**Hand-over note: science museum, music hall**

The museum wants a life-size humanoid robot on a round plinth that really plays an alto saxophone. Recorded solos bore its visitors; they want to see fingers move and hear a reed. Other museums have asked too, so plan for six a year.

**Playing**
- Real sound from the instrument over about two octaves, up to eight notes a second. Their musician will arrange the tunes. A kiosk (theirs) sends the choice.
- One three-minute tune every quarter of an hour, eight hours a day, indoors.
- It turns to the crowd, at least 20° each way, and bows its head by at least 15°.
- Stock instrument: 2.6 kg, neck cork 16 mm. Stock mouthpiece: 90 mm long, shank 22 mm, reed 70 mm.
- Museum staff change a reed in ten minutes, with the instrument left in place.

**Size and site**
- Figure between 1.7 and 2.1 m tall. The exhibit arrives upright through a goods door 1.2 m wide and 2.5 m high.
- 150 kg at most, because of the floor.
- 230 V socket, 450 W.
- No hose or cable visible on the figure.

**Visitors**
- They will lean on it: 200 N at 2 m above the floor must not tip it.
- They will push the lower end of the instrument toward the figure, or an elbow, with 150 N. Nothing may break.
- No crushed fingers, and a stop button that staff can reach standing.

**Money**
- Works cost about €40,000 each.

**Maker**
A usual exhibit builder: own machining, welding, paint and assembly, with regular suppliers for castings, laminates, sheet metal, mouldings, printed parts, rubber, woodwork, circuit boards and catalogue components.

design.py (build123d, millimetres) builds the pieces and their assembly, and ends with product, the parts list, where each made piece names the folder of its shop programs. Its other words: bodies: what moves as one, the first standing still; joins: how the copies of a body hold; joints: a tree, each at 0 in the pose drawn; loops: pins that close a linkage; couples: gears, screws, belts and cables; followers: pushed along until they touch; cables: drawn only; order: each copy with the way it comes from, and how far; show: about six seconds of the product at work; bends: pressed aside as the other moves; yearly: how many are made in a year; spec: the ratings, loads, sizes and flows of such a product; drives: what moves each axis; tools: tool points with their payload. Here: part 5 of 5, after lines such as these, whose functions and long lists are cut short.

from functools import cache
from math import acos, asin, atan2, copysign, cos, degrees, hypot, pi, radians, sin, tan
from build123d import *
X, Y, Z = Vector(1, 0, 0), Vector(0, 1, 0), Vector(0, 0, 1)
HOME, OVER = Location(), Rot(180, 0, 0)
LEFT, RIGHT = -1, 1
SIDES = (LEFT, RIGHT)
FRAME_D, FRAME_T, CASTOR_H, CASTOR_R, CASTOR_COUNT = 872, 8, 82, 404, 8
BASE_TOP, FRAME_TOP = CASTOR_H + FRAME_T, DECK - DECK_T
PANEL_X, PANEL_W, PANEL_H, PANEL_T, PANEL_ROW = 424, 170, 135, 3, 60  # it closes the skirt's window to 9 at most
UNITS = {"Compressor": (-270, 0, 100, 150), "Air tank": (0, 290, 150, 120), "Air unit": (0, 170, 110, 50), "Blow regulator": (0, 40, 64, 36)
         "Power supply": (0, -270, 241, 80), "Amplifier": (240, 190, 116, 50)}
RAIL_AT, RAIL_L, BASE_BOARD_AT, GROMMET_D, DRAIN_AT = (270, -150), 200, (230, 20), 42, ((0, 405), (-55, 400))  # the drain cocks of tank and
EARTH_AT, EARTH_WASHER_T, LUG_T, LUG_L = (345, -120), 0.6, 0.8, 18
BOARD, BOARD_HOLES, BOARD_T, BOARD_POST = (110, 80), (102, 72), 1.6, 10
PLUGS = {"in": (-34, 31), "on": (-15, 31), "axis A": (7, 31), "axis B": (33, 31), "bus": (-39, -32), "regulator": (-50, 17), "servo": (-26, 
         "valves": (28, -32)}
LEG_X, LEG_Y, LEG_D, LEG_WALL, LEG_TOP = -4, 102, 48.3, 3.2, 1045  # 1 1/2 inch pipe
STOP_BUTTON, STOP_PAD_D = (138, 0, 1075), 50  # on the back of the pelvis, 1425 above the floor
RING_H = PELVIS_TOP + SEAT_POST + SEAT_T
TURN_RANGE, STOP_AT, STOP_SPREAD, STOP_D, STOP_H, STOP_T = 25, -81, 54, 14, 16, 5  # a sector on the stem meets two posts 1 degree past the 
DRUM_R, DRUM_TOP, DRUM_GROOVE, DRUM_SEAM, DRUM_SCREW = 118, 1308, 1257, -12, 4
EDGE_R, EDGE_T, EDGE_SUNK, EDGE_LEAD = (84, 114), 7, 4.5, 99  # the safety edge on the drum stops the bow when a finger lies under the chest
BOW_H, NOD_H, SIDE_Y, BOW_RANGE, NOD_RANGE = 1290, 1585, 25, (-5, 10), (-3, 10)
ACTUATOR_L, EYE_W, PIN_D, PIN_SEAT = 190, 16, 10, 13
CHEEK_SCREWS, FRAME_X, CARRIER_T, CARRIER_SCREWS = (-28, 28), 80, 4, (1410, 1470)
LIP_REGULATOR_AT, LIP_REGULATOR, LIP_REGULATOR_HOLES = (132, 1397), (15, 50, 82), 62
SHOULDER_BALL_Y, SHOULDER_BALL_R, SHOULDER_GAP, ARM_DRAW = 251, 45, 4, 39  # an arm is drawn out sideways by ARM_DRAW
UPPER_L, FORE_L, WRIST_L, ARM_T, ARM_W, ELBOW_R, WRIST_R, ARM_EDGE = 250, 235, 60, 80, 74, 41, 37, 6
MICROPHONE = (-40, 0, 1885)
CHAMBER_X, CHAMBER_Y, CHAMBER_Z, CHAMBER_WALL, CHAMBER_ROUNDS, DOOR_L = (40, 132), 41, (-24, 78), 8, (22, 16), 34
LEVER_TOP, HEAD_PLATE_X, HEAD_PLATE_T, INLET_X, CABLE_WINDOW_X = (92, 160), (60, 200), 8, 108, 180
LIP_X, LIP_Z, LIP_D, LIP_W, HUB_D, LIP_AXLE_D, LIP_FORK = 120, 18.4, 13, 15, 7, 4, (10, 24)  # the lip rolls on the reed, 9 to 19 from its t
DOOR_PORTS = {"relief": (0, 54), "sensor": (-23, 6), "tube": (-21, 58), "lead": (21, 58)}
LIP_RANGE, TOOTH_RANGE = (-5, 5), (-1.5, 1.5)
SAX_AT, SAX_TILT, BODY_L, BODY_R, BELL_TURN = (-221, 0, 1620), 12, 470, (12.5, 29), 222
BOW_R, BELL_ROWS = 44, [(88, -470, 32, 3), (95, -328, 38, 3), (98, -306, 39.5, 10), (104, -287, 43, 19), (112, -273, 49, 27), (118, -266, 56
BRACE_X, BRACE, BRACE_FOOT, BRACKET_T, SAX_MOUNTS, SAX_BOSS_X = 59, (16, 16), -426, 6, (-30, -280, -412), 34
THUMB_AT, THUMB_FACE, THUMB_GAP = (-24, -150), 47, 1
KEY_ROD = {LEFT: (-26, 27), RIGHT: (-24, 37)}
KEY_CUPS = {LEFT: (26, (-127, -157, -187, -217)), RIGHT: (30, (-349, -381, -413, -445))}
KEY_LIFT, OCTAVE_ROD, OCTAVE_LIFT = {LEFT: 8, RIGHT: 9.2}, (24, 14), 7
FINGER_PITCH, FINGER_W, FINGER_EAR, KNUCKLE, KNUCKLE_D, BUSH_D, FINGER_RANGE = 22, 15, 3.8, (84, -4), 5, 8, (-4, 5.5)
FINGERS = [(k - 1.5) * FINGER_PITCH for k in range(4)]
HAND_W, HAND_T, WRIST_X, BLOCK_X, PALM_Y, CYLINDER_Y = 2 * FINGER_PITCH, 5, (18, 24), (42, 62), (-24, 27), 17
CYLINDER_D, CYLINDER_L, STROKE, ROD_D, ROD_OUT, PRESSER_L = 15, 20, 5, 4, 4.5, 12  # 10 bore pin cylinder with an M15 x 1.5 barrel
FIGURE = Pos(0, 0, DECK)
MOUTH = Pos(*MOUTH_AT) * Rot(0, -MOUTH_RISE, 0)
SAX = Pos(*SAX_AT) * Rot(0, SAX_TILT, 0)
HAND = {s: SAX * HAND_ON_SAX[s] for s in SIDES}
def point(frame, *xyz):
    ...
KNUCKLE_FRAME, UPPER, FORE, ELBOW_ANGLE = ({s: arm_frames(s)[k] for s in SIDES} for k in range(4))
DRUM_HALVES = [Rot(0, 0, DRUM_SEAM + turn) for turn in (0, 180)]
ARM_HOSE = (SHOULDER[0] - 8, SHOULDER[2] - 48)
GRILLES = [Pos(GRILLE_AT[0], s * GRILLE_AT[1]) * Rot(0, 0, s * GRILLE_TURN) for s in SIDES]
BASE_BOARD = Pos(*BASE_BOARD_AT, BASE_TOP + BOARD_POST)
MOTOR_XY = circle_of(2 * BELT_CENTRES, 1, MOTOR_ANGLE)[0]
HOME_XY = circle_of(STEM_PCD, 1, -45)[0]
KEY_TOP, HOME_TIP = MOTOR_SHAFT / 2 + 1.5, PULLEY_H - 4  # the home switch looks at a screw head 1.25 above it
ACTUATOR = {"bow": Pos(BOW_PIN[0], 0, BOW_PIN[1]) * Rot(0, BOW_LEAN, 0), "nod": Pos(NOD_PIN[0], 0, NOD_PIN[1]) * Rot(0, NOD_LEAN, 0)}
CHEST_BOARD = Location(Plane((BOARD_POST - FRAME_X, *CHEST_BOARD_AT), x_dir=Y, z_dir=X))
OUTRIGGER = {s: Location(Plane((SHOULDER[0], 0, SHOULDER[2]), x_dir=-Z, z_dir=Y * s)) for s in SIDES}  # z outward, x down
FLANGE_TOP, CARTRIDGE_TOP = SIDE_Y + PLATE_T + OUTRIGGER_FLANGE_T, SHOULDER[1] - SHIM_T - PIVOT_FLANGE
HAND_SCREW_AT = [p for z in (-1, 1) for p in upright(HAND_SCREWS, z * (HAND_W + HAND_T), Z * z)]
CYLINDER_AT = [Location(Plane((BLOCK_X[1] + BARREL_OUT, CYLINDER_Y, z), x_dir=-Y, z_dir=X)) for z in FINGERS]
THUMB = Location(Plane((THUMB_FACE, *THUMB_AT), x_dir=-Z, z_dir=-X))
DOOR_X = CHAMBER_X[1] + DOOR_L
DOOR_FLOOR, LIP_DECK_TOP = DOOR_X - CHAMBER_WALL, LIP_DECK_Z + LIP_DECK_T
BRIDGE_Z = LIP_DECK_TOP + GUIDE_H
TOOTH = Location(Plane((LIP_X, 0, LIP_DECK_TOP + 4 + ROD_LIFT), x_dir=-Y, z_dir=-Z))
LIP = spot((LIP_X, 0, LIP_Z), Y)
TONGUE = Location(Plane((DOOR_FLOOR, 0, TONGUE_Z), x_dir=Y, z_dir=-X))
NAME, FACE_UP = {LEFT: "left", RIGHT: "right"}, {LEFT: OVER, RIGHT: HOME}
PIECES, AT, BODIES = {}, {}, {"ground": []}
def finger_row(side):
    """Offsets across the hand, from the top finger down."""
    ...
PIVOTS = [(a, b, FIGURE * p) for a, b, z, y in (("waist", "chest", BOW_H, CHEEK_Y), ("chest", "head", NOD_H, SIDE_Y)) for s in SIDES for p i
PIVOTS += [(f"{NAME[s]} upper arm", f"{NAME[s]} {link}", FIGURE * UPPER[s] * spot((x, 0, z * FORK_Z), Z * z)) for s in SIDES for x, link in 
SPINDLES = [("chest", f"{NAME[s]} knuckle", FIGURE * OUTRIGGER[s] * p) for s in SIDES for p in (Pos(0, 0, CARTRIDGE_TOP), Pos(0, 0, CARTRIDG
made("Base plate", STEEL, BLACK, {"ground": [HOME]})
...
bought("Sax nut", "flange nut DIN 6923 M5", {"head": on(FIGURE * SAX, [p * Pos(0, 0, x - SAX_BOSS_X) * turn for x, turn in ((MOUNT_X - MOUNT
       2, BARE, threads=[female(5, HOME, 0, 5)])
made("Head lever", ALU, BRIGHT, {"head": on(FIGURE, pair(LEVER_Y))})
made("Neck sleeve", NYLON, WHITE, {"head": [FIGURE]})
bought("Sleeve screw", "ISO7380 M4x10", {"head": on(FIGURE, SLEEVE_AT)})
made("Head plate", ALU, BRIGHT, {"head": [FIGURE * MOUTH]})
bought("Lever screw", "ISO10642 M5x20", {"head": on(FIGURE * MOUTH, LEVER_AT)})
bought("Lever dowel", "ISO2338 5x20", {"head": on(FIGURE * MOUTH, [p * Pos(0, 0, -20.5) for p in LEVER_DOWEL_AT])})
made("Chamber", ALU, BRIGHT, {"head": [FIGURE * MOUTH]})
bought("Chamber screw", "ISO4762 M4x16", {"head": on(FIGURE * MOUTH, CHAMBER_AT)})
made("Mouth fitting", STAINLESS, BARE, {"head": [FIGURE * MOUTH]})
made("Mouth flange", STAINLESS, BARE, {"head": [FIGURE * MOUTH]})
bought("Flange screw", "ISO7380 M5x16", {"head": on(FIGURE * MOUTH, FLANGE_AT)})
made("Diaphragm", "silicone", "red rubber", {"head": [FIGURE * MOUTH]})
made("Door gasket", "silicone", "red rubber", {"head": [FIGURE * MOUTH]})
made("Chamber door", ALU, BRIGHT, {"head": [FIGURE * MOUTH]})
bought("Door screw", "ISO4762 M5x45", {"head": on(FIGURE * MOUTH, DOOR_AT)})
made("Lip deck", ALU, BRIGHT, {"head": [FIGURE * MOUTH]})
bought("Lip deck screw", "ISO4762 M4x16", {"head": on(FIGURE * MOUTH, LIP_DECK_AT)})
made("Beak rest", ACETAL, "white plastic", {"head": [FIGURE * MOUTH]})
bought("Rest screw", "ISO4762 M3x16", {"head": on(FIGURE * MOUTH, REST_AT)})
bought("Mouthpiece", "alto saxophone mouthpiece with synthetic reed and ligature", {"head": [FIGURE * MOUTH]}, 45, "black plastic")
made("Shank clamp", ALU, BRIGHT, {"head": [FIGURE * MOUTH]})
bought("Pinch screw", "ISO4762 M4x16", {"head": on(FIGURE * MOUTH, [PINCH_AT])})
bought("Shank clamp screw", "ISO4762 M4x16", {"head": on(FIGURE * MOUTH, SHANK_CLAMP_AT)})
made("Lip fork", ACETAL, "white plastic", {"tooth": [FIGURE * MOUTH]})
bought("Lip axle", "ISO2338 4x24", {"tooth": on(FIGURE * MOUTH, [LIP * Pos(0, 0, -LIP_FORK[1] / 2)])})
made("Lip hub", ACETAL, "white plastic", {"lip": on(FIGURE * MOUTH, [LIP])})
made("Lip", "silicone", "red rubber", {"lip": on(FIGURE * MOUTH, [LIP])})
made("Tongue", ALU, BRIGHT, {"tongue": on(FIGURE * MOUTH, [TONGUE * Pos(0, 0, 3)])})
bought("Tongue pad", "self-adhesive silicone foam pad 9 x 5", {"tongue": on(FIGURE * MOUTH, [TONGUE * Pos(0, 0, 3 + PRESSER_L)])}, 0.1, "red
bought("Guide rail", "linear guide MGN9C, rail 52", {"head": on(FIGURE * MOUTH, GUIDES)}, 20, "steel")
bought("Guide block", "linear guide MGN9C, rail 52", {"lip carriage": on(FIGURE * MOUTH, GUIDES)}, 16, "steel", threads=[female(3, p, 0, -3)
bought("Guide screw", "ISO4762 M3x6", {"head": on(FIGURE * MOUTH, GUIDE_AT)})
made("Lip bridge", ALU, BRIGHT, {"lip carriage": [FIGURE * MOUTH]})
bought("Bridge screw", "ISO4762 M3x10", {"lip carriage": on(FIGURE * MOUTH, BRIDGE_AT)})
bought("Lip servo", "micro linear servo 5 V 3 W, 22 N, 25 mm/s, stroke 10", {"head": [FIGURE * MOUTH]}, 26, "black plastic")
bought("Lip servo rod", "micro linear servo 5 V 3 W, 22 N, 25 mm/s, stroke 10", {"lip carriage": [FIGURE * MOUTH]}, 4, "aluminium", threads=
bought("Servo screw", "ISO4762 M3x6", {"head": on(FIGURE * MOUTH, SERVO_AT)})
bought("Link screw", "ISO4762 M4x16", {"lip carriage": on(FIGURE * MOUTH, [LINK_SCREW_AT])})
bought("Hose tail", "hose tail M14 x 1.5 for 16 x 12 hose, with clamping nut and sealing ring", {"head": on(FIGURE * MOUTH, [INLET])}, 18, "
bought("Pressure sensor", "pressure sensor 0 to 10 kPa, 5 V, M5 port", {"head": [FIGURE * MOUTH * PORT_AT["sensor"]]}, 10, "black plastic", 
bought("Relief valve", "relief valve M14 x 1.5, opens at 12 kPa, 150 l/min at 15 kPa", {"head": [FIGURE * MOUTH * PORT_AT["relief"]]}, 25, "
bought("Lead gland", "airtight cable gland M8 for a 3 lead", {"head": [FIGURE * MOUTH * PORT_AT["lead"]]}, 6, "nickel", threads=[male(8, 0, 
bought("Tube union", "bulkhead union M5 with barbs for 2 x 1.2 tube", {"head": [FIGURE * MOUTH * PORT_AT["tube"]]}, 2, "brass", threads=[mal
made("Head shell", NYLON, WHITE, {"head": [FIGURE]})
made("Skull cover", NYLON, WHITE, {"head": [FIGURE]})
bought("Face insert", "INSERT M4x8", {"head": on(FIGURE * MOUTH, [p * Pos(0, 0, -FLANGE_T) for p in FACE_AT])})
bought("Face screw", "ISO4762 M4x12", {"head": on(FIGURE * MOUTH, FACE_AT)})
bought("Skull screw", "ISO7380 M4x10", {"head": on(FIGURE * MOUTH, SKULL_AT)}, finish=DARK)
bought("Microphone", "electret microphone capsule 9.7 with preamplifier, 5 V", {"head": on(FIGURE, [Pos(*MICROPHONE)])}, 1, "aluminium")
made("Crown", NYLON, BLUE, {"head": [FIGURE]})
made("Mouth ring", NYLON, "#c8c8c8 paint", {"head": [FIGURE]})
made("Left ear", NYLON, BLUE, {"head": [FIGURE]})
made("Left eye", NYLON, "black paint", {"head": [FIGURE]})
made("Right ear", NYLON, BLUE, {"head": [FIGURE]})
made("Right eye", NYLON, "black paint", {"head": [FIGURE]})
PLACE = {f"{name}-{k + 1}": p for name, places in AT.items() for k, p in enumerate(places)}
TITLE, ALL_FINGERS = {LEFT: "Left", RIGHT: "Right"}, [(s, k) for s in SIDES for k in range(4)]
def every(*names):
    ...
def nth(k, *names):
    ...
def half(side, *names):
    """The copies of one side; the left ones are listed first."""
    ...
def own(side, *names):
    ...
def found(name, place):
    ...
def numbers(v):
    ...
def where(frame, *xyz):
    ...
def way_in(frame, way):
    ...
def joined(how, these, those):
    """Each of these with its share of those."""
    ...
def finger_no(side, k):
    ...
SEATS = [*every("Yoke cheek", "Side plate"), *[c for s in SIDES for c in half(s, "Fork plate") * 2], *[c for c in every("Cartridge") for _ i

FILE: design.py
JOINS = (joined("weld", every("Connector panel"), every("Base plate"))
         + joined("weld", every("Foot plate", "Leg plug"), every("Leg tube") * 2) + joined("weld", every("Outrigger flange", "Shoulder rib"), every("Outrigger tube") * 2)
         + joined("weld", every("Brace collar", "Left hand bracket", "Right hand bracket", "Thumb bracket", "Brace foot", "Mount plate"), every("Brace")) + joined("weld", every("Mouth fitting"), every("Mouth flange"))
         + joined("clamp", every("Breaker", "Safety relay", "Fuse block", "Branch fuse block"), every("DIN rail")) + joined("clamp", every("Brace collar", "Shank clamp"), every("Mouth fitting", "Mouthpiece"))
         + joined("press", every("Yoke pin spacer"), every("Yoke cheek")) + joined("press", every("Frame pin spacer"), every("Side plate") * 2) + joined("press", every("Lever pin spacer"), every("Head lever"))
         + joined("press", every("Cheek dowel"), every("Yoke cheek")) + joined("press", every("Carrier dowel"), every("Side plate")) + joined("press", every("Lever dowel"), every("Head lever"))
         + joined("press", every("Arm dowel"), every("Arm block")) + joined("press", every("Stop pin"), every("Yoke cheek", "Side plate")) + joined("press", every("Lip axle", "Lip"), every("Lip fork", "Lip hub"))
         + joined("press", [found("Bearing outer", p) for _, _, p in PIVOTS + SPINDLES], SEATS) + joined("press", every("Grommet"), every("Top plate", "Top plate", "Pelvis plate"))
         + joined("press", every("Chest insert"), every("Chest front")) + joined("press", every("Face insert"), every("Head shell")) + joined("press", every("Wrist insert"), every("Wrist cap"))  # knurled and melted in
         + joined("press", every("Saxophone neck"), every("Mouthpiece"))  # the squeeze of the cork is left undrawn
         + joined("glue", every("Finger bush", "Tongue pad"), every("Finger", "Tongue"))  # retaining compound; the pad's own adhesive
         + joined("glue", every("Grille"), every("Front deck")) + joined("glue", every("Pelvis badge"), every("Pelvis front")) + joined("glue", every("Finger pad"), every("Finger"))
         + joined("glue", every("Safety edge"), every("Drum half"))
         + joined("glue", nth(11, "Cylinder") + nth(3, "Cylinder nut"), nth(1, "Lip bridge") + nth(11, "Cylinder"))  # thread locker keeps the lip's cylinder from turning in its bridge
         + joined("glue", every("Crown", "Left ear", "Right ear", "Left eye", "Right eye", "Mouth ring", "Microphone"), every("Head shell")))
for s in SIDES:
    stack = ["Front deck-1", *own(s, "foot", "shin"), *half(s, "Knee"), *own(s, "lower thigh", "upper thigh")]
    JOINS += (joined("glue", stack[1:], stack[:-1]) + joined("glue", half(s, "Instep plate", "Heel disc", "Ankle disc"), own(s, "foot")) + joined("glue", own(s, "shin plate"), own(s, "shin"))
              + joined("glue", half(s, "Knee disc"), half(s, "Knee")) + joined("glue", own(s, "shoulder badge", "arm strip"), own(s, "upper arm outer"))
              + joined("glue", half(s, "Elbow cap"), own(s, "upper arm inner", "upper arm outer")[::s]) + joined("glue", half(s, "Wrist disc"), own(s, "forearm inner", "forearm outer")[::s])
              + joined("glue", half(s, "Forearm inlay B", "Forearm inlay A"), own(s, "forearm inner", "forearm outer")[::s]))


# ---------------------------------------------------------------- axes
def joint(name, kind, parent, child, frame, at, axis, travel=None, **more):
    return {"name": name, "type": kind, "on": parent, "moves": child, "at": where(frame, *at), "axis": numbers(way_in(frame, axis)), **({"range": list(travel)} if travel else {}), **more}


JOINTS = [joint("turn", "hinge", "ground", "waist", HOME, (0, 0, RING_H), Z, (-TURN_RANGE, TURN_RANGE)),
          joint("turn motor", "hinge", "ground", "motor shaft", HOME, (*MOTOR_XY, LEG_TOP), Z),
          joint("bow", "hinge", "waist", "chest", HOME, (0, 0, BOW_H), -Y, BOW_RANGE),
          joint("nod", "hinge", "chest", "head", HOME, (0, 0, NOD_H), -Y, NOD_RANGE),
          joint("lip position", "slide", "head", "lip carriage", MOUTH, (LIP_X, 0, BRIDGE_Z), X, LIP_RANGE),
          joint("lip force", "slide", "lip carriage", "tooth", MOUTH * TOOTH, (0, 0, 0), Z, TOOTH_RANGE),
          joint("lip roller", "hinge", "tooth", "lip", MOUTH * LIP, (0, 0, 0), Z),
          joint("tongue", "slide", "head", "tongue", MOUTH * TONGUE, (0, 0, 0), Z, (0, STROKE)),
          joint("thumb", "slide", "head", "thumb", SAX * THUMB, (0, 0, 0), Z, (0, STROKE)),
          joint("octave key", "hinge", "head", "octave key", SAX, (*OCTAVE_ROD, THUMB_AT[1]), -Z, (0, OCTAVE_LIFT))]
LOOPS, FOLLOWERS = [], [{"joint": "octave key", "between": ["Octave key-1", "Presser-1"], "toward": -1}]
for k, carrier in (("bow", "waist"), ("nod", "head")):
    JOINTS += [joint(f"{k} trunnion", "hinge", "chest", f"{k} case", ACTUATOR[k], (0, 0, ACTUATOR_L), Y), joint(f"{k} stroke", "slide", f"{k} case", f"{k} rod", ACTUATOR[k], (0, 0, 60), -Z)]
    LOOPS += [{"between": [f"{k} rod", carrier], "at": where(ACTUATOR[k], 0, 0, 0), "axis": [0, 1, 0]}]
for s in SIDES:  # the arm's hinges have no range of their own: the nod moves them through 18 degrees at most
    n = NAME[s]
    JOINTS += [joint(f"{n} shoulder pitch", "hinge", "chest", f"{n} knuckle", OUTRIGGER[s], (0, 0, CARTRIDGE_TOP), Z),
               joint(f"{n} shoulder swing", "hinge", f"{n} knuckle", f"{n} upper arm", UPPER[s], (0, 0, 0), Z),
               joint(f"{n} elbow", "hinge", f"{n} upper arm", f"{n} forearm", FORE[s], (0, 0, 0), Z)]
    LOOPS += [{"between": [f"{n} forearm", "head"], "type": "ball", "at": where(HAND[s], 0, 0, 0)}]
for s, k in ALL_FINGERS:
    finger, pushrod, key, z = f"{NAME[s]} finger {k + 1}", f"{NAME[s]} finger rod {k + 1}", f"{NAME[s]} key {k + 1}", finger_row(s)[k]
    JOINTS += [joint(finger, "hinge", "head", finger, HAND[s], (*KNUCKLE, z), -Z, FINGER_RANGE), joint(pushrod, "slide", "head", pushrod, HAND[s], (BLOCK_X[1], CYLINDER_Y, z), X),
               joint(key, "hinge", "head", key, SAX, (*KEY_ROD[s], KEY_CUPS[s][1][k]), Z, (0, KEY_LIFT[s]))]
    LOOPS += [{"between": [finger, pushrod], "type": "slot", "at": where(HAND[s], KNUCKLE[0], CYLINDER_Y, z), "axis": numbers(way_in(HAND[s], Z)), "along": numbers(way_in(HAND[s], Y))}]
    FOLLOWERS += [{"joint": key, "between": [*own(s, f"key {'ABCD'[k]}"), f"Finger pad-{finger_no(s, k)}"], "toward": -1}]

# Turn: 0.19 N m x 50 x 2 at 80 %; the driver holds the motor to its rated 3.2 A.
# Each reads its place from its potentiometer, and its limit switches are set to the ends of the range. Their brake is the self-locking lead screw
# The controller backs an actuator off when its current rises by 0.2 A: about 85 N between brace and chest, and 50 N on the drum's rim.
# Cylinders: bore 10 at 4 bar less the spring, 25 N. A finger's lever is 21; it closes its key after 3.5 of the stroke of 5, and then presses the pad.
# Thumb and tongue end at the cylinder's own stop, the tongue with its foam 1 mm on the reed. The lip's cylinder gets 0 to 2 bar, so 0 to 10 N.
DRIVES = [{"joint": "turn", "by": every("Turn motor", "Turn motor shaft"), "rated": 15, "peak": 15, "speed": 30},
          {"joint": "bow", "by": every("Actuator case", "Actuator rod"), "rated": 45, "peak": 45, "speed": 13, "brake": True},
          {"joint": "nod", "by": every("Nod actuator case", "Nod actuator rod"), "rated": 94, "peak": 94, "speed": 6, "brake": True},
          {"joint": "lip position", "by": every("Lip servo", "Lip servo rod"), "rated": 22, "peak": 22, "speed": 25},
          *[{"joint": name, "by": nth(9 + k, "Cylinder", "Cylinder rod"), "rated": force, "peak": force, "speed": 150} for k, (name, force) in enumerate((("thumb", 25), ("tongue", 25), ("lip force", 10)))],
          *[{"joint": f"{NAME[s]} finger {k + 1}", "by": nth(finger_no(s, k), "Cylinder", "Cylinder rod"), "rated": 0.5, "peak": 0.5, "speed": 400} for s, k in ALL_FINGERS]]


# ---------------------------------------------------------------- cables and hoses
def run(body, frame, *points):
    return [(body, point(frame, *p)) for p in points]


def low(*points):
    return run("ground", HOME, *points)


def high(body, *points):
    return run(body, FIGURE, *points)


def plug(board, name, lead=26):
    """From a board's socket straight out."""
    return run(*(("ground", BASE_BOARD) if board == "base" else ("chest", FIGURE * CHEST_BOARD)), (*PLUGS[name], BOARD_T), (*PLUGS[name], BOARD_T + lead))


def cable(d, finish, *runs):
    points = [p for some in runs for p in some]
    legs = [(b[1] - a[1]).normalized() for a, b in zip(points, points[1:])]
    return {"d": d, "finish": finish, "through": [[body, numbers(p), numbers((u + v).normalized())] for (body, p), u, v in zip(points, [legs[0], *legs], [*legs, legs[-1]])]}


def up_leg(side, x):
    """Up a leg tube and out of its window."""
    return high("ground", *[(LEG_X + x, side * y, h) for y, h in ((LEG_Y, -50), (LEG_Y, 0), (LEG_Y, 430), (LEG_Y + 8, 860), (LEG_Y + 1, 912), (LEG_Y - 20, 938), (LEG_Y - 48, 962))])


def up_stem(x, y):
    """It ends behind the nod actuator's pin."""
    return high("ground", (x, y, 1040)) + high("waist", (x, y, 1140), (x, y, 1235)) + high("chest", (15, 1.5 * y, 1335))


def up_neck(y):
    """Behind the nod axis and through the head plate."""
    return high("chest", (27, y, 1460), (24, y, 1550)) + high("head", (28, y, 1625)) + mouth((168, y, -40), (CABLE_WINDOW_X, y, -26))


def mouth(*points):
    return run("head", FIGURE * MOUTH, *points)


def down_arm(side):
    """Under the outrigger, through the shoulder ball, round the outside of the elbow and through the wrist ball."""
    n, (x, z), stud = NAME[side], ARM_HOSE, FORE_L + WRIST_L
    turn = radians(180 - ELBOW_ANGLE[side])
    return (high("chest", (x, side * 140, z), (x, side * 172, z), (x + 5, side * 200, z + 20), (x + 9, side * 228, z + 23), (x + 8, side * 252, z + 22.5))
            + run(f"{n} upper arm", FIGURE * UPPER[side], (18, 24, -side * 3), (40, 0, 0), (68, -22, 0), (180, -22, 0), (UPPER_L - 8, -26, 0), (UPPER_L + 26 * sin(turn / 2), -26 * cos(turn / 2), 0))
            + run(f"{n} forearm", FIGURE * FORE[side], (10, -24, 0), (70, -19, 0), (170, -19, 0), (195, -9, 0), (220, 0, 0), (260, 0, 0), (stud, 0, 0), (stud + 10, 0, 0)) + run("head", FIGURE * HAND[side], (WRIST_X[1], *[c / 2 for c in stud_exit(side)])))


def stud_exit(side):
    exit_way = way_in(HAND[side].inverse() * FORE[side], X)
    return [WRIST_X[1] * exit_way.Y, WRIST_X[1] * exit_way.Z]


LEAD, MAINS, EARTH, AIR, BLOW = "black rubber", "grey rubber", "green rubber", "blue plastic", "white rubber"
VALVE_X, ROW = 30 - FRAME_X, BASE_TOP + PANEL_ROW
REGULATOR_X = 3 + LIP_REGULATOR[2] - FRAME_X
PANEL_BACK, LUG_END = PANEL_X + PANEL_T - 36, (EARTH_AT[0], EARTH_AT[1] + LUG_L, BASE_TOP + 3)
NIPPLE = [(22, 0, -CYLINDER_L - 3), (10, 0, -CYLINDER_L - 3)]
EDGE_LEADS = [run("waist", FIGURE * half, (EDGE_LEAD, 0, DRUM_TOP - EDGE_SUNK), (EDGE_LEAD, 0, DRUM_TOP - 20)) for half in DRUM_HALVES]
# Supply rails
#   230 V 2 A    inlet, mains switch, 6 A residual-current breaker, power supply; earth from the inlet to a ring lug and lock washer on the base plate and on to the supply
#   24 V 18.7 A  power supply, in 2.5 mm2 to the branch fuses and to the safety relay's two 16 A contacts, which feed the fuse block; 16.7 A at most, while the compressor starts
#   24 V 3, 1, 1 A  branch fuses: amplifier 1.5 A, fan 0.1 A, the safety relay's coil 0.1 A
#   Safety relay the stop buttons on pelvis and kiosk and the safety edge each cut every drive, and the dump valve vents; reset button on the panel
#   24 V 10 A    first fuse: compressor 7.5 A, 8 A while it starts unloaded, through its own pressure switch
#   24 V 10 A    second fuse: base board 3.5 A, and from it the trunk to the chest board 3.5 A, with the RS-485 pair
#   24 V 1 A     third fuse: blow regulator 0.1 A
#   5 V 1 A      a converter on each board: controller, encoder, potentiometers, lip servo 0.6 A, pressure sensor, microphone
#   Base board   axis A (DRV8874, 3.2 A with its jumper on): turn motor and encoder; axis B: dump valve; regulator: RS-485 to the blow regulator; sense A: home switch; bus: kiosk
#   Chest board  axis A, axis B (DRV8874, 1.5 A, currents read by the controller): bow and nod actuators with their potentiometers; valves (TPIC6B595): 10 of 12 solenoids; on: lip regulator;
#                servo: lip position; sense A: mouth pressure; sense B: microphone
#   Plugs        bus and regulator take JST PH, servo and sensors JST XH with one pin-out, so that no bus lead fits a 5 V socket
#   Air          compressor, tank, filter regulator 4 bar, valve manifold and lip regulator, a 2 x 1.2 tube to each cylinder; blow regulator 0 to 10 kPa, 12 bore hose to the mouth, relief valve;
#                tank and filter each drain through a cock of their own under the base plate, opened daily
#   The tubes and leads of the chamber's door pull off and unplug behind it
#   A lead of several cores, and the bundle of tubes in each arm, is drawn as one cable
CABLES = [
    cable(5, MAINS, low((PANEL_BACK, -54, ROW + 4), (374, -50, ROW + 6), (364, -34, ROW + 6), (374, -18, ROW + 6), (PANEL_BACK, -15, ROW + 4))),
    cable(7, MAINS, low((PANEL_BACK, -20, ROW - 4), (358, -34, 142), (340, -99, 149), (351, -150, 132), (338, -170, 127), (312, -175, 125))),
    cable(7, MAINS, low((228, -175, 125), (199, -182, 125), (170, -240, 115), (145, -295, 111), (112.5, -305, 108))),
    cable(3, EARTH, low((PANEL_BACK, -57, ROW - 5), (372, -57, 138), (352, -62, 108), (346, -80, 95), LUG_END)),
    cable(3, EARTH, low(LUG_END, (348, -88, 96), (362, -84, 99), (370, -104, 102), (346, -165, 98), (318, -250, 100), (210, -262, 98), (168, -273, 100), (140, -316, 104), (112.5, -318, 106))),
    cable(6, LEAD, low((112.5, -245, 108), (140, -238, 110), (175, -165, 122), (200, -143, 125), (228, -142, 125))),
    cable(4, LEAD, low((270, -138, 164), (270, -134, 180), (270, -118, 189), (270, -100, 180), (270, -96, 164))),
    cable(6, LEAD, low((112.5, -228, 108), (138, -216, 108), (170, -120, 140), (196, -76, 140), (228, -73, 138))),
    cable(3, LEAD, low((284, -73, 164), (284, -78, 186), (284, -100, 200), (284, -122, 186), (284, -126, 164))),
    cable(6, LEAD, low((228, -98, 135), (200, -92, 138), (178, -50, 160), (184, 10, 168)), plug("base", "in")[::-1]),
    cable(4, LEAD, low((228, -98, 104), (200, -92, 106), (150, -40, 122), (80, 26, 138), (48, 32, 140), (25, 32, 140))),
    cable(3, LEAD, low((228, -73, 100), (205, -74, 98), (140, -140, 96), (0, -168, 95), (-115, -186, 100), (-140, -190, 104))),
    cable(4, LEAD, low((228, -122, 130), (205, -118, 140), (120, -76, 205), (36, -88, 250)), up_leg(LEFT, 14), high("ground", (45, -44, 975), (95, -42, 1010), (113, -38, 1045), (113, -26, 1070), (112, -10, STOP_BUTTON[2]))),
    cable(3, LEAD, low((228, -130, 136), (205, -130, 148), (100, -140, 212), (0, -114, 250)), up_leg(LEFT, -14), high("ground", (-10, -26, 992)), up_stem(-6, -13)[:-1], high("waist", (-22, -8, 1258), (-70, 8, 1256)), EDGE_LEADS[1][::-1]),
    cable(3, LEAD, EDGE_LEADS[0], high("waist", (80, -52, 1266), (0, -88, 1262), (-80, -40, 1262)), EDGE_LEADS[1][::-1]),
    cable(3, LEAD, low((PANEL_BACK, 50, ROW + 5), (360, 44, 166), (330, -50, 172), (334, -108, 134), (312, -118, 125))),
    cable(4, LEAD, low((PANEL_BACK, 18, ROW), (355, 10, 158), (322, -60, 162), (330, -122, 140), (312, -136, 130))),
    cable(5, LEAD, low((PANEL_BACK, 54, ROW), (340, 54, 152), (270, 10, 160), (205, -10, 152)), plug("base", "bus")[::-1]),
    cable(4, LEAD, low((PANEL_BACK, 59, ROW), (355, 72, 146), (325, 140, 118), (312, 180, 108), (290, 188, 108))),
    cable(4, LEAD, low((228, -73, 116), (200, -70, 112), (156, -30, 100), (152, 100, 98), (168, 170, 106), (190, 178, 108))),
    *[cable(4, LEAD, low(*way), run("ground", GRILLES[s == RIGHT], (0, 0, FRAME_TOP - 75), (0, 0, FRAME_TOP - 50)))
      for s, way in ((LEFT, ((215, 170, 123), (212, 165, 150), (165, 60, 230), (0, -20, 262), (-120, -60, 255), (-152, -170, 240))), (RIGHT, ((215, 205, 123), (210, 206, 150), (130, 215, 255), (-60, 222, 262), (-135, 216, 245))))],
    cable(6, LEAD, low((228, -98, 120), (200, -104, 116), (140, -160, 102), (0, -180, 100), (-110, -156, 124), (-222, -128, 156), (-262, -112, 160), (-270, -85, 160))),
    cable(4, LEAD, plug("base", "axis B"), low((235, 75, 165), (140, 150, 205), (66, 182, 200), (45, 182, 200))),
    cable(4, LEAD, plug("base", "regulator"), low((160, 38, 150), (90, 40, 160), (50, 40, 160), (25, 40, 160))),
    cable(6, LEAD, plug("base", "axis A"), low((215, 35, 185), (100, -30, 225), (20, -92, 255)), up_leg(LEFT, 8), high("ground", (12, -20, 972), (24, 18, 966), (37, 37, 962))),
    cable(3, LEAD, plug("base", "sense A"), low((195, -22, 175), (80, -55, 215), (-4, -96, 255)), up_leg(LEFT, -9), high("ground", (0, -36, 978), (18, -24, 1000), (*HOME_XY, 1016), (*HOME_XY, HOME_TIP - 30))),
    cable(7, LEAD, plug("base", "on"), low((195, 35, 175), (85, -38, 210), (8, -94, 250)), up_leg(LEFT, -1), high("ground", (0, -26, 992)), up_stem(4, -11),
          high("chest", (12, -26, 1380), (0, -70, 1400), (-16, -118, 1422)), plug("chest", "in")[::-1]),
    cable(8, AIR, low((-270, 52, 252), (-268, 63, 285), (-252, 95, 300), (-212, 159, 275), (-170, 289, 252), (-90, 292, 262), (-63, 290, 238), (-60, 290, 212))),
    cable(8, AIR, low((60, 290, 212), (62, 281, 241), (84, 250, 262), (108, 212, 225), (82, 172, 188), (45, 168, 182))),
    cable(8, AIR, low((-45, 170, 188), (-70, 156, 182), (-82, 128, 151), (-21, 107, 122), (-3, 86, 119), (0, 65, 120))),
    cable(6, AIR, low((0, 352, 104), (0, 366, 108), (0, 384, 126), (0, 401, 120), (*DRAIN_AT[0], CASTOR_H + 20))),
    cable(6, AIR, low((-25, 188, 108), (-60, 210, 104), (-150, 236, 104), (-165, 320, 108), (-115, 364, 126), (-76, 388, 133), (-59, 398, 121), (*DRAIN_AT[1], CASTOR_H + 20))),
    cable(6, AIR, low((20, 150, 188), (16, 130, 192), (11, 105, 235)), up_leg(RIGHT, 8), high("ground", (5, 30, 990)), up_stem(9, 11),
          high("chest", (12, 25, 1376), (2, 55, 1376), (-18, 86, 1358), (-40, 90, 1358), (VALVE_X - 16, 91, 1358))),
    cable(16, BLOW, low((0, 40, 194), (-1, 47, 213), (-4, 79, 261)), up_leg(RIGHT, -4), high("ground", (-7, 31, 990)), up_stem(-7, 3), high("chest", (16, 4, 1430), (0, 0, 1550)), mouth((INLET_X, 0, -74), (INLET_X, 0, -50))),
    cable(5, LEAD, plug("chest", "axis A"), high("chest", (-10, -66, 1426), (12, -40, 1420), (26, -20, 1412), (38, -8, 1410))),
    cable(5, LEAD, plug("chest", "axis B", 16), high("chest", (-34, -54, 1420), (-26, -40, 1400), (-23, -20, 1392))),
    cable(6, LEAD, plug("chest", "valves"), high("chest", (-34, -48, 1376), (-47, -22, 1378), (-47, 18, 1378), (-28, 42, 1381), (-30, 62, 1384), (VALVE_X, 68, 1384))),
    cable(3, LEAD, plug("chest", "servo"), high("chest", (-5, -85, 1378), (16, -36, 1394), (26, -16, 1428)), up_neck(8),
          mouth((200, 18, -6), (204, 24, 40), (195, 21, 57), (DOOR_X + 14, *DOOR_PORTS["lead"]), (DOOR_FLOOR - 8, *DOOR_PORTS["lead"]), (105, 20, 60), (84, 23, 52), (72, 20, 44), (70, 11, 43))),
    cable(3, LEAD, plug("chest", "sense A"), high("chest", (-5, -74, 1367), (13, -34, 1388), (24, -12, 1424)), up_neck(-4), mouth((200, -10, -16), (208, -19, -2), (200, -23, 6), (DOOR_X + 22, *DOOR_PORTS["sensor"]))),
    cable(3, LEAD, plug("chest", "sense B"), high("chest", (-8, -66, 1368), (10, -32, 1382), (27, -9, 1420)), up_neck(-8), mouth((182, -26, -12), (180, -46, 30), (172, -40, 85)), high("head", (-10, -14, 1820), (-36, -3, 1858), MICROPHONE)),
    cable(2, AIR, high("chest", (VALVE_X, 68, 1405), (-31, 59, 1408), (0, 45, 1408), (22, 17, 1426)), up_neck(4), mouth((181, 22, -12), (181, 29, 2)), run("head", FIGURE * MOUTH * TONGUE, *NIPPLE)),
    cable(5, LEAD, plug("chest", "on"), high("chest", (-10, -112, 1424), (50, -95, 1390), (84, -45, 1372), (86, 0, 1370), (84, 45, 1372), (60, 110, 1402), (28, 131, 1413), (REGULATOR_X, LIP_REGULATOR_AT[0], 1413))),
    cable(4, AIR, high("chest", (VALVE_X - 16, 91, 1378), (-45, 94, 1376), (14, 95, 1373), (30, 118, 1378), (20, 131, 1381), (REGULATOR_X, LIP_REGULATOR_AT[0], 1381))),
    cable(2, AIR, high("chest", (REGULATOR_X, LIP_REGULATOR_AT[0], 1397), (22, 128, 1397), (32, 100, 1402), (22, 50, 1416), (24, 19, 1432)), up_neck(0),
          mouth((194, -4, -10), (196, -14, 30), (188, -21, 56), (DOOR_X + 7, *DOOR_PORTS["tube"]))),
    cable(2, AIR, mouth((DOOR_FLOOR - 4, *DOOR_PORTS["tube"]), (142, -23, 59), (129, -25, 60)), run("lip carriage", FIGURE * MOUTH * TOOTH, (20, 1, NIPPLE[0][2]), NIPPLE[1])),
    cable(6, AIR, high("chest", (VALVE_X, 70, 1445), (-37, 77, 1445), (-24, 100, 1441)), down_arm(RIGHT)),
    cable(6, AIR, high("chest", (VALVE_X, 70, 1428), (-28, 64, 1430), (-2, 36, 1435), (2, 0, 1436), (-2, -36, 1436), (-16, -68, 1443), (-18, -105, 1444)), down_arm(LEFT)),
    *[cable(2, AIR, run("head", FIGURE * HAND[s], (WRIST_X[1], *[c / 2 for c in stud_exit(s)]), (29, -13, z / 6), (36, -15, 0.55 * z), (40, -9, 0.9 * z)), run("head", FIGURE * HAND[s] * Pos(0, 0, z - FINGERS[0]) * CYLINDER_AT[0], (13, 0, NIPPLE[0][2]), NIPPLE[1]))
      for s in SIDES for z in FINGERS],
    cable(2, AIR, run("head", FIGURE * HAND[LEFT], (WRIST_X[1], *[c / 2 for c in stud_exit(LEFT)]), (31, -12, 0), (38, -34, -4)), run("head", FIGURE * SAX, (64, -50, -186)), run("head", FIGURE * SAX * THUMB, *NIPPLE)),
]


# ---------------------------------------------------------------- order of assembly
def moved(moves):
    return {"from": numbers(moves[0].normalized()), "travel": round(moves[0].length, 2)} if len(moves) == 1 else {"path": [numbers(m) for m in moves]}


def put(names, *moves, frame=None):
    """Steps for these copies. The moves lead from a copy's place outward, in its own frame; copies that come the same way share a step."""
    steps = {}
    for name in names:
        way = moved([way_in(frame or PLACE[name], m) for m in moves]) if moves else {}
        steps.setdefault(str(way).replace("-0.0,", "0.0,").replace("-0.0]", "0.0]"), {"put": [], **way})["put"].append(name)
    return list(steps.values())


def each(names, *moves, frame=None):
    return [step for name in names for step in put([name], *moves, frame=frame)]


def screws(*names, side=None, travel=45):
    return [step for name in names for step in put(half(side, name) if side else every(name), Z * travel)]


def group(name, steps, *moves, frame=HOME):
    return [{"group": name, "steps": steps}, *put([f"@{name}"], *moves, frame=frame)]


def bearings(pivots):
    return [step for _, _, p in pivots for step in put([found("Bearing outer", p), found("Bearing inner", p)], Z * 20)]


def pivot_screws(pivots):
    return put([found("Pivot screw", p) for _, _, p in pivots], Z * 35)


def plate(side, name, pin, pivots, *moves, dowels=()):
    """An upright plate, with its spacers, bearing and dowels pressed in beforehand."""
    k = side == RIGHT
    steps = put(half(side, name)) + put(every(f"{pin} pin spacer")[k::2], Z * -20) + bearings(pivots[k:k + 1]) + [step for dowel, way in dowels for step in put(half(side, dowel), way)]
    return group(f"{NAME[side]} {name.lower()}", steps, *moves)


def clevis_pin(name, k, clip):
    """Pin and clip of an actuator's eye."""
    return put(nth(k, f"{name} pin"), Z * 110) + put(nth(clip, "Pin clip"), X * -30)


def cylinder(k, name, *tip):
    return group(name, put(nth(k, "Cylinder", "Cylinder rod")) + put(nth(k - 8, "Cylinder nut"), Z * 40) + each(tip, Z * 20), Z * -55, frame=PLACE[f"Cylinder-{k}"])


def hand(side):
    steps = put(half(side, "Cylinder block"))
    for n in [finger_no(side, k) for k in range(4)]:
        finger = put(nth(n, "Finger")) + put(nth(n, "Finger bush"), Z * 30) + put(nth(n, "Finger pad"), Z * 15)
        steps += (put(nth(n, "Cylinder", "Cylinder rod"), Z * -45) + put(nth(n, "Clevis"), Z * 30) + group(f"finger {n}", finger, X * 50, frame=HAND[side])
                  + put(nth(n, "Clevis pin"), Z * 60) + put(nth(n, "Clevis clip"), X * -20))
    steps += [step for c, z in zip(half(side, "Hand side"), (-1, 1)) for step in put([c], Z * (30 * z))] + put(hand_screws(side, False), Z * 30)
    return group(f"{NAME[side]} hand", steps + put(half(side, "Knuckle pin"), Z * 120) + put(half(side, "Knuckle clip"), X * -20), Y * 120, frame=HAND[side])


def hand_screws(side, wrist):
    return [c for c, p in zip(half(side, "Hand screw"), HAND_SCREW_AT) if (p.position.X < WRIST_X[1]) == wrist]


def arm(side):
    n, hinges, spindle = NAME[side], PIVOTS[4:8] if side == LEFT else PIVOTS[8:], SPINDLES[:2] if side == LEFT else SPINDLES[2:]
    plates, bolts, ahead, straight = half(side, "Fork plate"), half(side, "Arm block screw"), way_in(FORE[side], X), way_in(HAND[side], X)
    stud = {"put": half(side, "Ball stud"), "turn": {"at": where(HAND[side], 0, 0, 0), "axis": numbers(ahead.cross(straight).normalized()), "angle": round(ahead.get_angle(straight), 2)}, **moved([straight * 100])}
    wrist = (put(half(side, "Wrist cap")) + put(half(side, "Wrist insert"), Z * 15) + [stud] + put(half(side, "Wrist socket"), X * 30) + put(half(side, "Wrist plate"), X * 30) + screws("Wrist screw", side=side))
    forearm = put(half(side, "Forearm link")) + group(f"{n} wrist", wrist, X * 60, frame=FORE[side]) + screws("Stud set screw", side=side)
    steps = (put(plates[:1]) + put(half(side, "Arm block"), Z * 50) + put(half(side, "Arm dowel"), Z * 60) + put(plates[1:], Z * 30) + put(bolts, Z * 35) + bearings(hinges) + put(half(side, "Knuckle"), X * -70)
             + group(f"{n} forearm", forearm, X * 70, frame=FORE[side]) + pivot_screws(hinges))
    for part, frame in (("upper arm", UPPER[side]), ("forearm", FORE[side])):
        steps += put(own(side, f"{part} outer"), Z * (90 * side), frame=frame) + put(own(side, f"{part} inner"), Z * (-90 * side), frame=frame)
    cartridge = put(half(side, "Cartridge")) + bearings(spindle[:1]) + put(half(side, "Spindle sleeve"), Z * -40) + bearings(spindle[1:])
    steps += (screws("Upper arm screw", "Forearm screw", "Elbow cap", "Wrist disc", side=side) + put(own(side, "shoulder badge"), Z * (40 * side)) + put(own(side, "arm strip"), Y * -20)
              + put(half(side, "Forearm inlay A"), Vector(0, -20, 20)) + put(half(side, "Forearm inlay B"), Vector(0, -20, -20))
              + put(half(side, "Spindle washer"), Z * -70) + group(f"{n} cartridge", cartridge, Z * -70, frame=OUTRIGGER[side]) + screws("Spindle screw", side=side, travel=80))
    return (group(f"{n} arm", steps, Y * (side * ARM_DRAW), Vector(0, side * 150, -200)) + screws("Cartridge screw", side=side, travel=110) + put(hand_screws(side, True), Z * 30)
            + put(half(side, "Palm cover"), Y * 40) + screws("Palm screw", side=side))


DOWN_LEG = Z * 1150
PLINTH_STEPS = (
    put(every("Base plate")) + put(every("Connector panel"), Z * 60) + put(every("Castor"), Z * -60) + screws("Drain cock") + screws("Castor nut", "Frame post", "Post foot screw", *UNITS, "Fan", "DIN rail", "Unit screw", "Fan screw", "Rail screw", "Earth lock washer", "Earth lug", "Earth screw", travel=260)
    + each(every("Breaker", "Safety relay", "Fuse block", "Branch fuse block"), Y * 160, Z * 260) + screws("Mains inlet", "Mains switch", "Reset button", "Kiosk socket", travel=60) + put(every("Panel nut")[:-1], Z * 40)
    + put(half(LEFT, "Board post"), Z * 260) + put(nth(1, "Drive board"), Z * 260) + put(half(LEFT, "Board screw"), Z * 260)
    + screws("Top plate", "Post top screw") + put(every("Grommet")[:2], Z * 20) + put(every("Speaker"), Z * 80) + screws("Speaker screw"))
LEG_STEPS = (
    [step for s in SIDES for step in group(f"{NAME[s]} leg", put(half(s, "Foot plate")) + put(half(s, "Leg tube"), Z * 40) + put(half(s, "Leg plug"), Z * 40), Z * 60)] + screws("Foot bolt") + screws("Foot nut", travel=30)
    + put(every("Front deck"), Z * 25, X * -480) + put(every("Back deck"), Z * 25, X * 480) + screws("Deck screw", travel=30) + screws("Grille", travel=20)
    + [step for s in SIDES for step in (
        group(f"{NAME[s]} foot", put(own(s, "foot")) + put(half(s, "Instep plate"), Z * 40) + screws("Heel disc", "Ankle disc", side=s, travel=15), DOWN_LEG)
        + group(f"{NAME[s]} shin", put(own(s, "shin")) + put(own(s, "shin plate"), X * -40), DOWN_LEG)
        + group(f"{NAME[s]} knee", put(half(s, "Knee")) + screws("Knee disc", side=s, travel=15), DOWN_LEG) + each(own(s, "lower thigh", "upper thigh"), DOWN_LEG))])
WAIST_STEPS = (
    group("pelvis", put(every("Pelvis plate")) + put(nth(3, "Grommet"), Z * 20) + put(every("Home switch"), Z * -40) + screws("Home switch nut", travel=25)
          + [step for s in SIDES for step in put(half(s, "Hip tab"), Y * (30 * s))] + screws("Tab screw"), Z * 260) + screws("Leg screw", "Thigh screw")
    + group("turn drive", put(every("Motor plate")) + put(every("Turn motor", "Turn motor shaft"), Z * -50) + screws("Motor screw") + put(every("Small pulley"), Z * 50) + screws("Pulley set screw"), Z * 240)
    + screws("Motor plate screw") + [{"put": every("Belt"), "in_place": "wound"}]  # endless: laid in slack, and tensioned by the motor plate once the stem is in
    + screws("Seat post", "Ring seat") + screws("Seat screw", travel=80)
    + group("ring", put(every("Waist ring outer", "Waist ring inner")) + put(every("Stem"), Z * 80) + screws("Inner ring screw") + put(every("Big pulley"), Z * -40) + screws("Pulley screw"), Z * 120)
    + screws("Outer ring screw", "Stop sector", "Sector screw", "Stop post") + screws("Stop post screw", travel=60) + put(every("Pelvis front"), X * -200)
    + group("pelvis back", put(every("Pelvis back")) + screws("Stop button") + put(every("Panel nut")[-1:], Z * 40), X * 220) + screws("Hip screw") + put(every("Pelvis badge"), X * -30)
    + group("yoke", put(every("Yoke disc")) + [step for s in SIDES for step in plate(s, "Yoke cheek", "Yoke", PIVOTS[:2], Z * 30, dowels=[("Cheek dowel", Z * -20)])] + screws("Cheek screw"), Z * 40) + screws("Disc screw", travel=120))
CHEST_STEPS = (
    group("chest frame", put(every("Front carrier")) + put(half(RIGHT, "Board post"), Z * 20) + put(nth(2, "Drive board"), Z * 30) + put(half(RIGHT, "Board screw"), Z * 20) + screws("Valve manifold", "Lip regulator", "Manifold screw")
          + [step for s in SIDES for step in plate(s, "Side plate", "Frame", PIVOTS[2:4], X * 60, dowels=[("Carrier dowel", Z * -20)])] + put(half(LEFT, "Carrier screw"), Z * 45), Z * 100) + pivot_screws(PIVOTS[:2])
    + put(every("Actuator case", "Actuator rod"), X * 120) + clevis_pin("Yoke", 1, 1) + clevis_pin("Frame", 1, 2) + put(every("Rear carrier"), X * 30) + put(half(RIGHT, "Carrier screw"), Z * 45)
    + put(every("Nod actuator case", "Nod actuator rod"), Z * -320) + clevis_pin("Frame", 2, 3)
    + [step for s in SIDES for step in plate(s, "Head lever", "Lever", [], Z * 120, dowels=[("Lever dowel", Z * 25)])] + pivot_screws(PIVOTS[2:4]) + clevis_pin("Lever", 1, 4) + put(every("Stop pin"), Z * -30)
    + [step for s in SIDES for step in (
        group(f"{NAME[s]} outrigger", put(half(s, "Outrigger flange")) + put(half(s, "Outrigger tube"), Z * 30) + put(half(s, "Shoulder rib"), Z * 120), Y * (140 * s)) + screws("Outrigger screw", side=s, travel=240)
        + put(own(s, "shoulder"), Y * (140 * s)) + screws("Shoulder shell screw", side=s, travel=60))]
    + put(every("Neck sleeve"), Z * 120) + screws("Sleeve screw")
    + group("chest front", put(every("Chest front")) + screws("Chest insert", travel=20), X * -200) + screws("Chest front screw") + put(every("Chest back"), X * 200) + screws("Chest back screw", travel=60)
    + [step for k, at in enumerate(DRUM_HALVES, 1) for step in group(f"drum {k}", put(nth(k, "Drum half")) + put(nth(k, "Safety edge"), Z * 20), X * 160, frame=at)] + screws("Drum screw"))
DOOR_STEPS = (
    put(every("Chamber door")) + cylinder(10, "tongue", "Tongue-1", "Tongue pad-1") + screws("Pressure sensor", "Relief valve", "Lead gland", "Tube union") + put(every("Beak rest"), X * -40) + screws("Rest screw")
    + group("lip deck", put(every("Lip deck")) + put(every("Guide rail", "Guide block"), Z * 30) + screws("Guide screw") + put(every("Lip servo", "Lip servo rod"), Z * 30) + screws("Servo screw")
            + put(every("Lip bridge"), Z * 30) + screws("Bridge screw", "Link screw") + cylinder(11, "tooth")
            + group("lip", put(every("Lip fork")) + group("roller", put(every("Lip hub")) + put(every("Lip"), Z * 20), Z * -20, frame=MOUTH) + screws("Lip axle"), Z * -30, frame=MOUTH), X * -60, frame=MOUTH) + screws("Lip deck screw")
    + group("mouthpiece", put(every("Mouthpiece")) + put(every("Shank clamp"), X * -20) + screws("Pinch screw"), X * -100, frame=MOUTH) + screws("Shank clamp screw"))
HEAD_STEPS = (
    group("mouth", put(every("Chamber")) + screws("Hose tail") + put(every("Head plate"), Z * -40) + screws("Chamber screw"), Z * 60, frame=MOUTH) + screws("Lever screw", travel=70)
    + put(every("Diaphragm"), X * -20) + group("mouth pipe", put(every("Mouth flange")) + put(every("Mouth fitting"), X * -30), X * -30, frame=MOUTH) + screws("Flange screw")
    + group("face", put(every("Head shell")) + screws("Face insert", travel=20) + put(every("Microphone"), Z * -30) + put(every("Crown"), Z * 60) + put(every("Left eye", "Right eye", "Mouth ring"), X * -40)
            + put(every("Left ear"), Y * -30) + put(every("Right ear"), Y * 30), X * -320, frame=MOUTH)
    + screws("Face screw") + put(every("Door gasket"), X * 180) + group("door", DOOR_STEPS, X * 260, frame=MOUTH) + screws("Door screw", travel=60))
BRACE_STEPS = (put(every("Brace")) + put(every("Brace collar"), Z * 30) + put(every("Left hand bracket"), Y * -60) + put(every("Right hand bracket"), Y * 60) + put(every("Thumb bracket"), Y * -30)
               + put(every("Mount plate"), X * -20) + put(every("Brace foot"), Z * -20) + cylinder(9, "thumb", "Presser-1"))
# The saxophone's nuts, the bracket screws and the collar screws are tightened last, when the cork is home and the instrument is in tune.
INSTRUMENT_STEPS = (
    group("instrument", put(every("Saxophone", "Saxophone neck", "Octave key", *[f"{TITLE[s]} key {'ABCD'[k]}" for s, k in ALL_FINGERS])) + group("brace", BRACE_STEPS, X * 120, frame=MOUTH)
          + [step for s in SIDES for step in put(half(LEFT, "Sax nut")[s == RIGHT::2], Y * (20 * s), frame=SAX)] + screws("Sax stud") + put(half(RIGHT, "Sax nut"), Z * 20)
          + hand(LEFT) + hand(RIGHT) + screws("Bracket washer", "Bracket screw", travel=25), X * -300, frame=MOUTH) + screws("Collar screw", travel=30)
    + put(every("Skull cover"), X * 160, frame=MOUTH) + screws("Skull screw", travel=70) + arm(LEFT) + arm(RIGHT))
ORDER = PLINTH_STEPS + LEG_STEPS + WAIST_STEPS + CHEST_STEPS + HEAD_STEPS + INSTRUMENT_STEPS + put(every("Front skirt"), X * 100) + put(every("Back skirt"), X * 100) + screws("Skirt lock washer", "Skirt screw")


def note(closed, seconds, **axes):
    """So many keys closed, from the top down."""
    return {"move": {**{f"{NAME[s]} finger {k + 1}": FINGER_RANGE[n < closed] for n, (s, k) in enumerate(ALL_FINGERS)}, **{name.replace("_", " "): v for name, v in axes.items()}}, "seconds": seconds}


SHOW = [note(8, 1.2, bow=BOW_RANGE[1], nod=7, lip_force=1, tongue=STROKE), note(6, 0.8, turn=22, bow=2, nod=3, tongue=0, lip_position=-4), note(4, 0.8, turn=10, bow=-4, nod=-1),
        note(2, 0.7, turn=-8, bow=0, nod=2, thumb=STROKE, lip_force=TOOTH_RANGE[1], lip_position=4), note(0, 0.7, turn=-22, bow=6, nod=6), note(3, 0.7, turn=-10, bow=-2, nod=2, thumb=0, tongue=STROKE),
        note(7, 0.7, turn=6, bow=6, nod=4, tongue=0, lip_position=0), note(8, 0.8, turn=0, bow=0, nod=0, lip_force=0)]

product = {
    "name": "Saxophone-playing robot",
    "yearly": 6,
    "pieces": PIECES,
    "bodies": BODIES,
    "joins": JOINS,
    "joints": JOINTS,
    "loops": LOOPS,
    "couples": [{"follows": "turn motor", "drive": "turn", "between": every("Small pulley", "Big pulley"), "belt": "Belt-1"}],
    "followers": FOLLOWERS,
    "bends": [["Tongue pad-1", "Mouthpiece-1"]],
    "drives": DRIVES,
    "tools": [{"on": "Brace-1", "at": where(SAX, 0, 0, SAX_MOUNTS[1]), "payload_kg": 2.6}],
    "cables": CABLES,
    "order": ORDER,
    "show": SHOW,
    "spec": {"grams": 139000,
             "volts": 230, "watts": 450,
             "flows": [{"of": "air", "bar": 0.05, "in": where(MOUTH, INLET_X, 0, CHAMBER_Z[0] - 10), "out": where(SAX * Rot(0, 0, BELL_TURN), BELL_ROWS[2][0], 0, BELL_ROWS[2][1])}],
             "loads": [{"in": "Chamber-1", "bar": 0.15}, {"joint": "turn", "newton_metres": 15}, {"on": "Brace-1", "newtons": 150, "way": [1, 0, 0], "at": where(SAX, BRACE_X, 0, SAX_MOUNTS[2])}]},
}
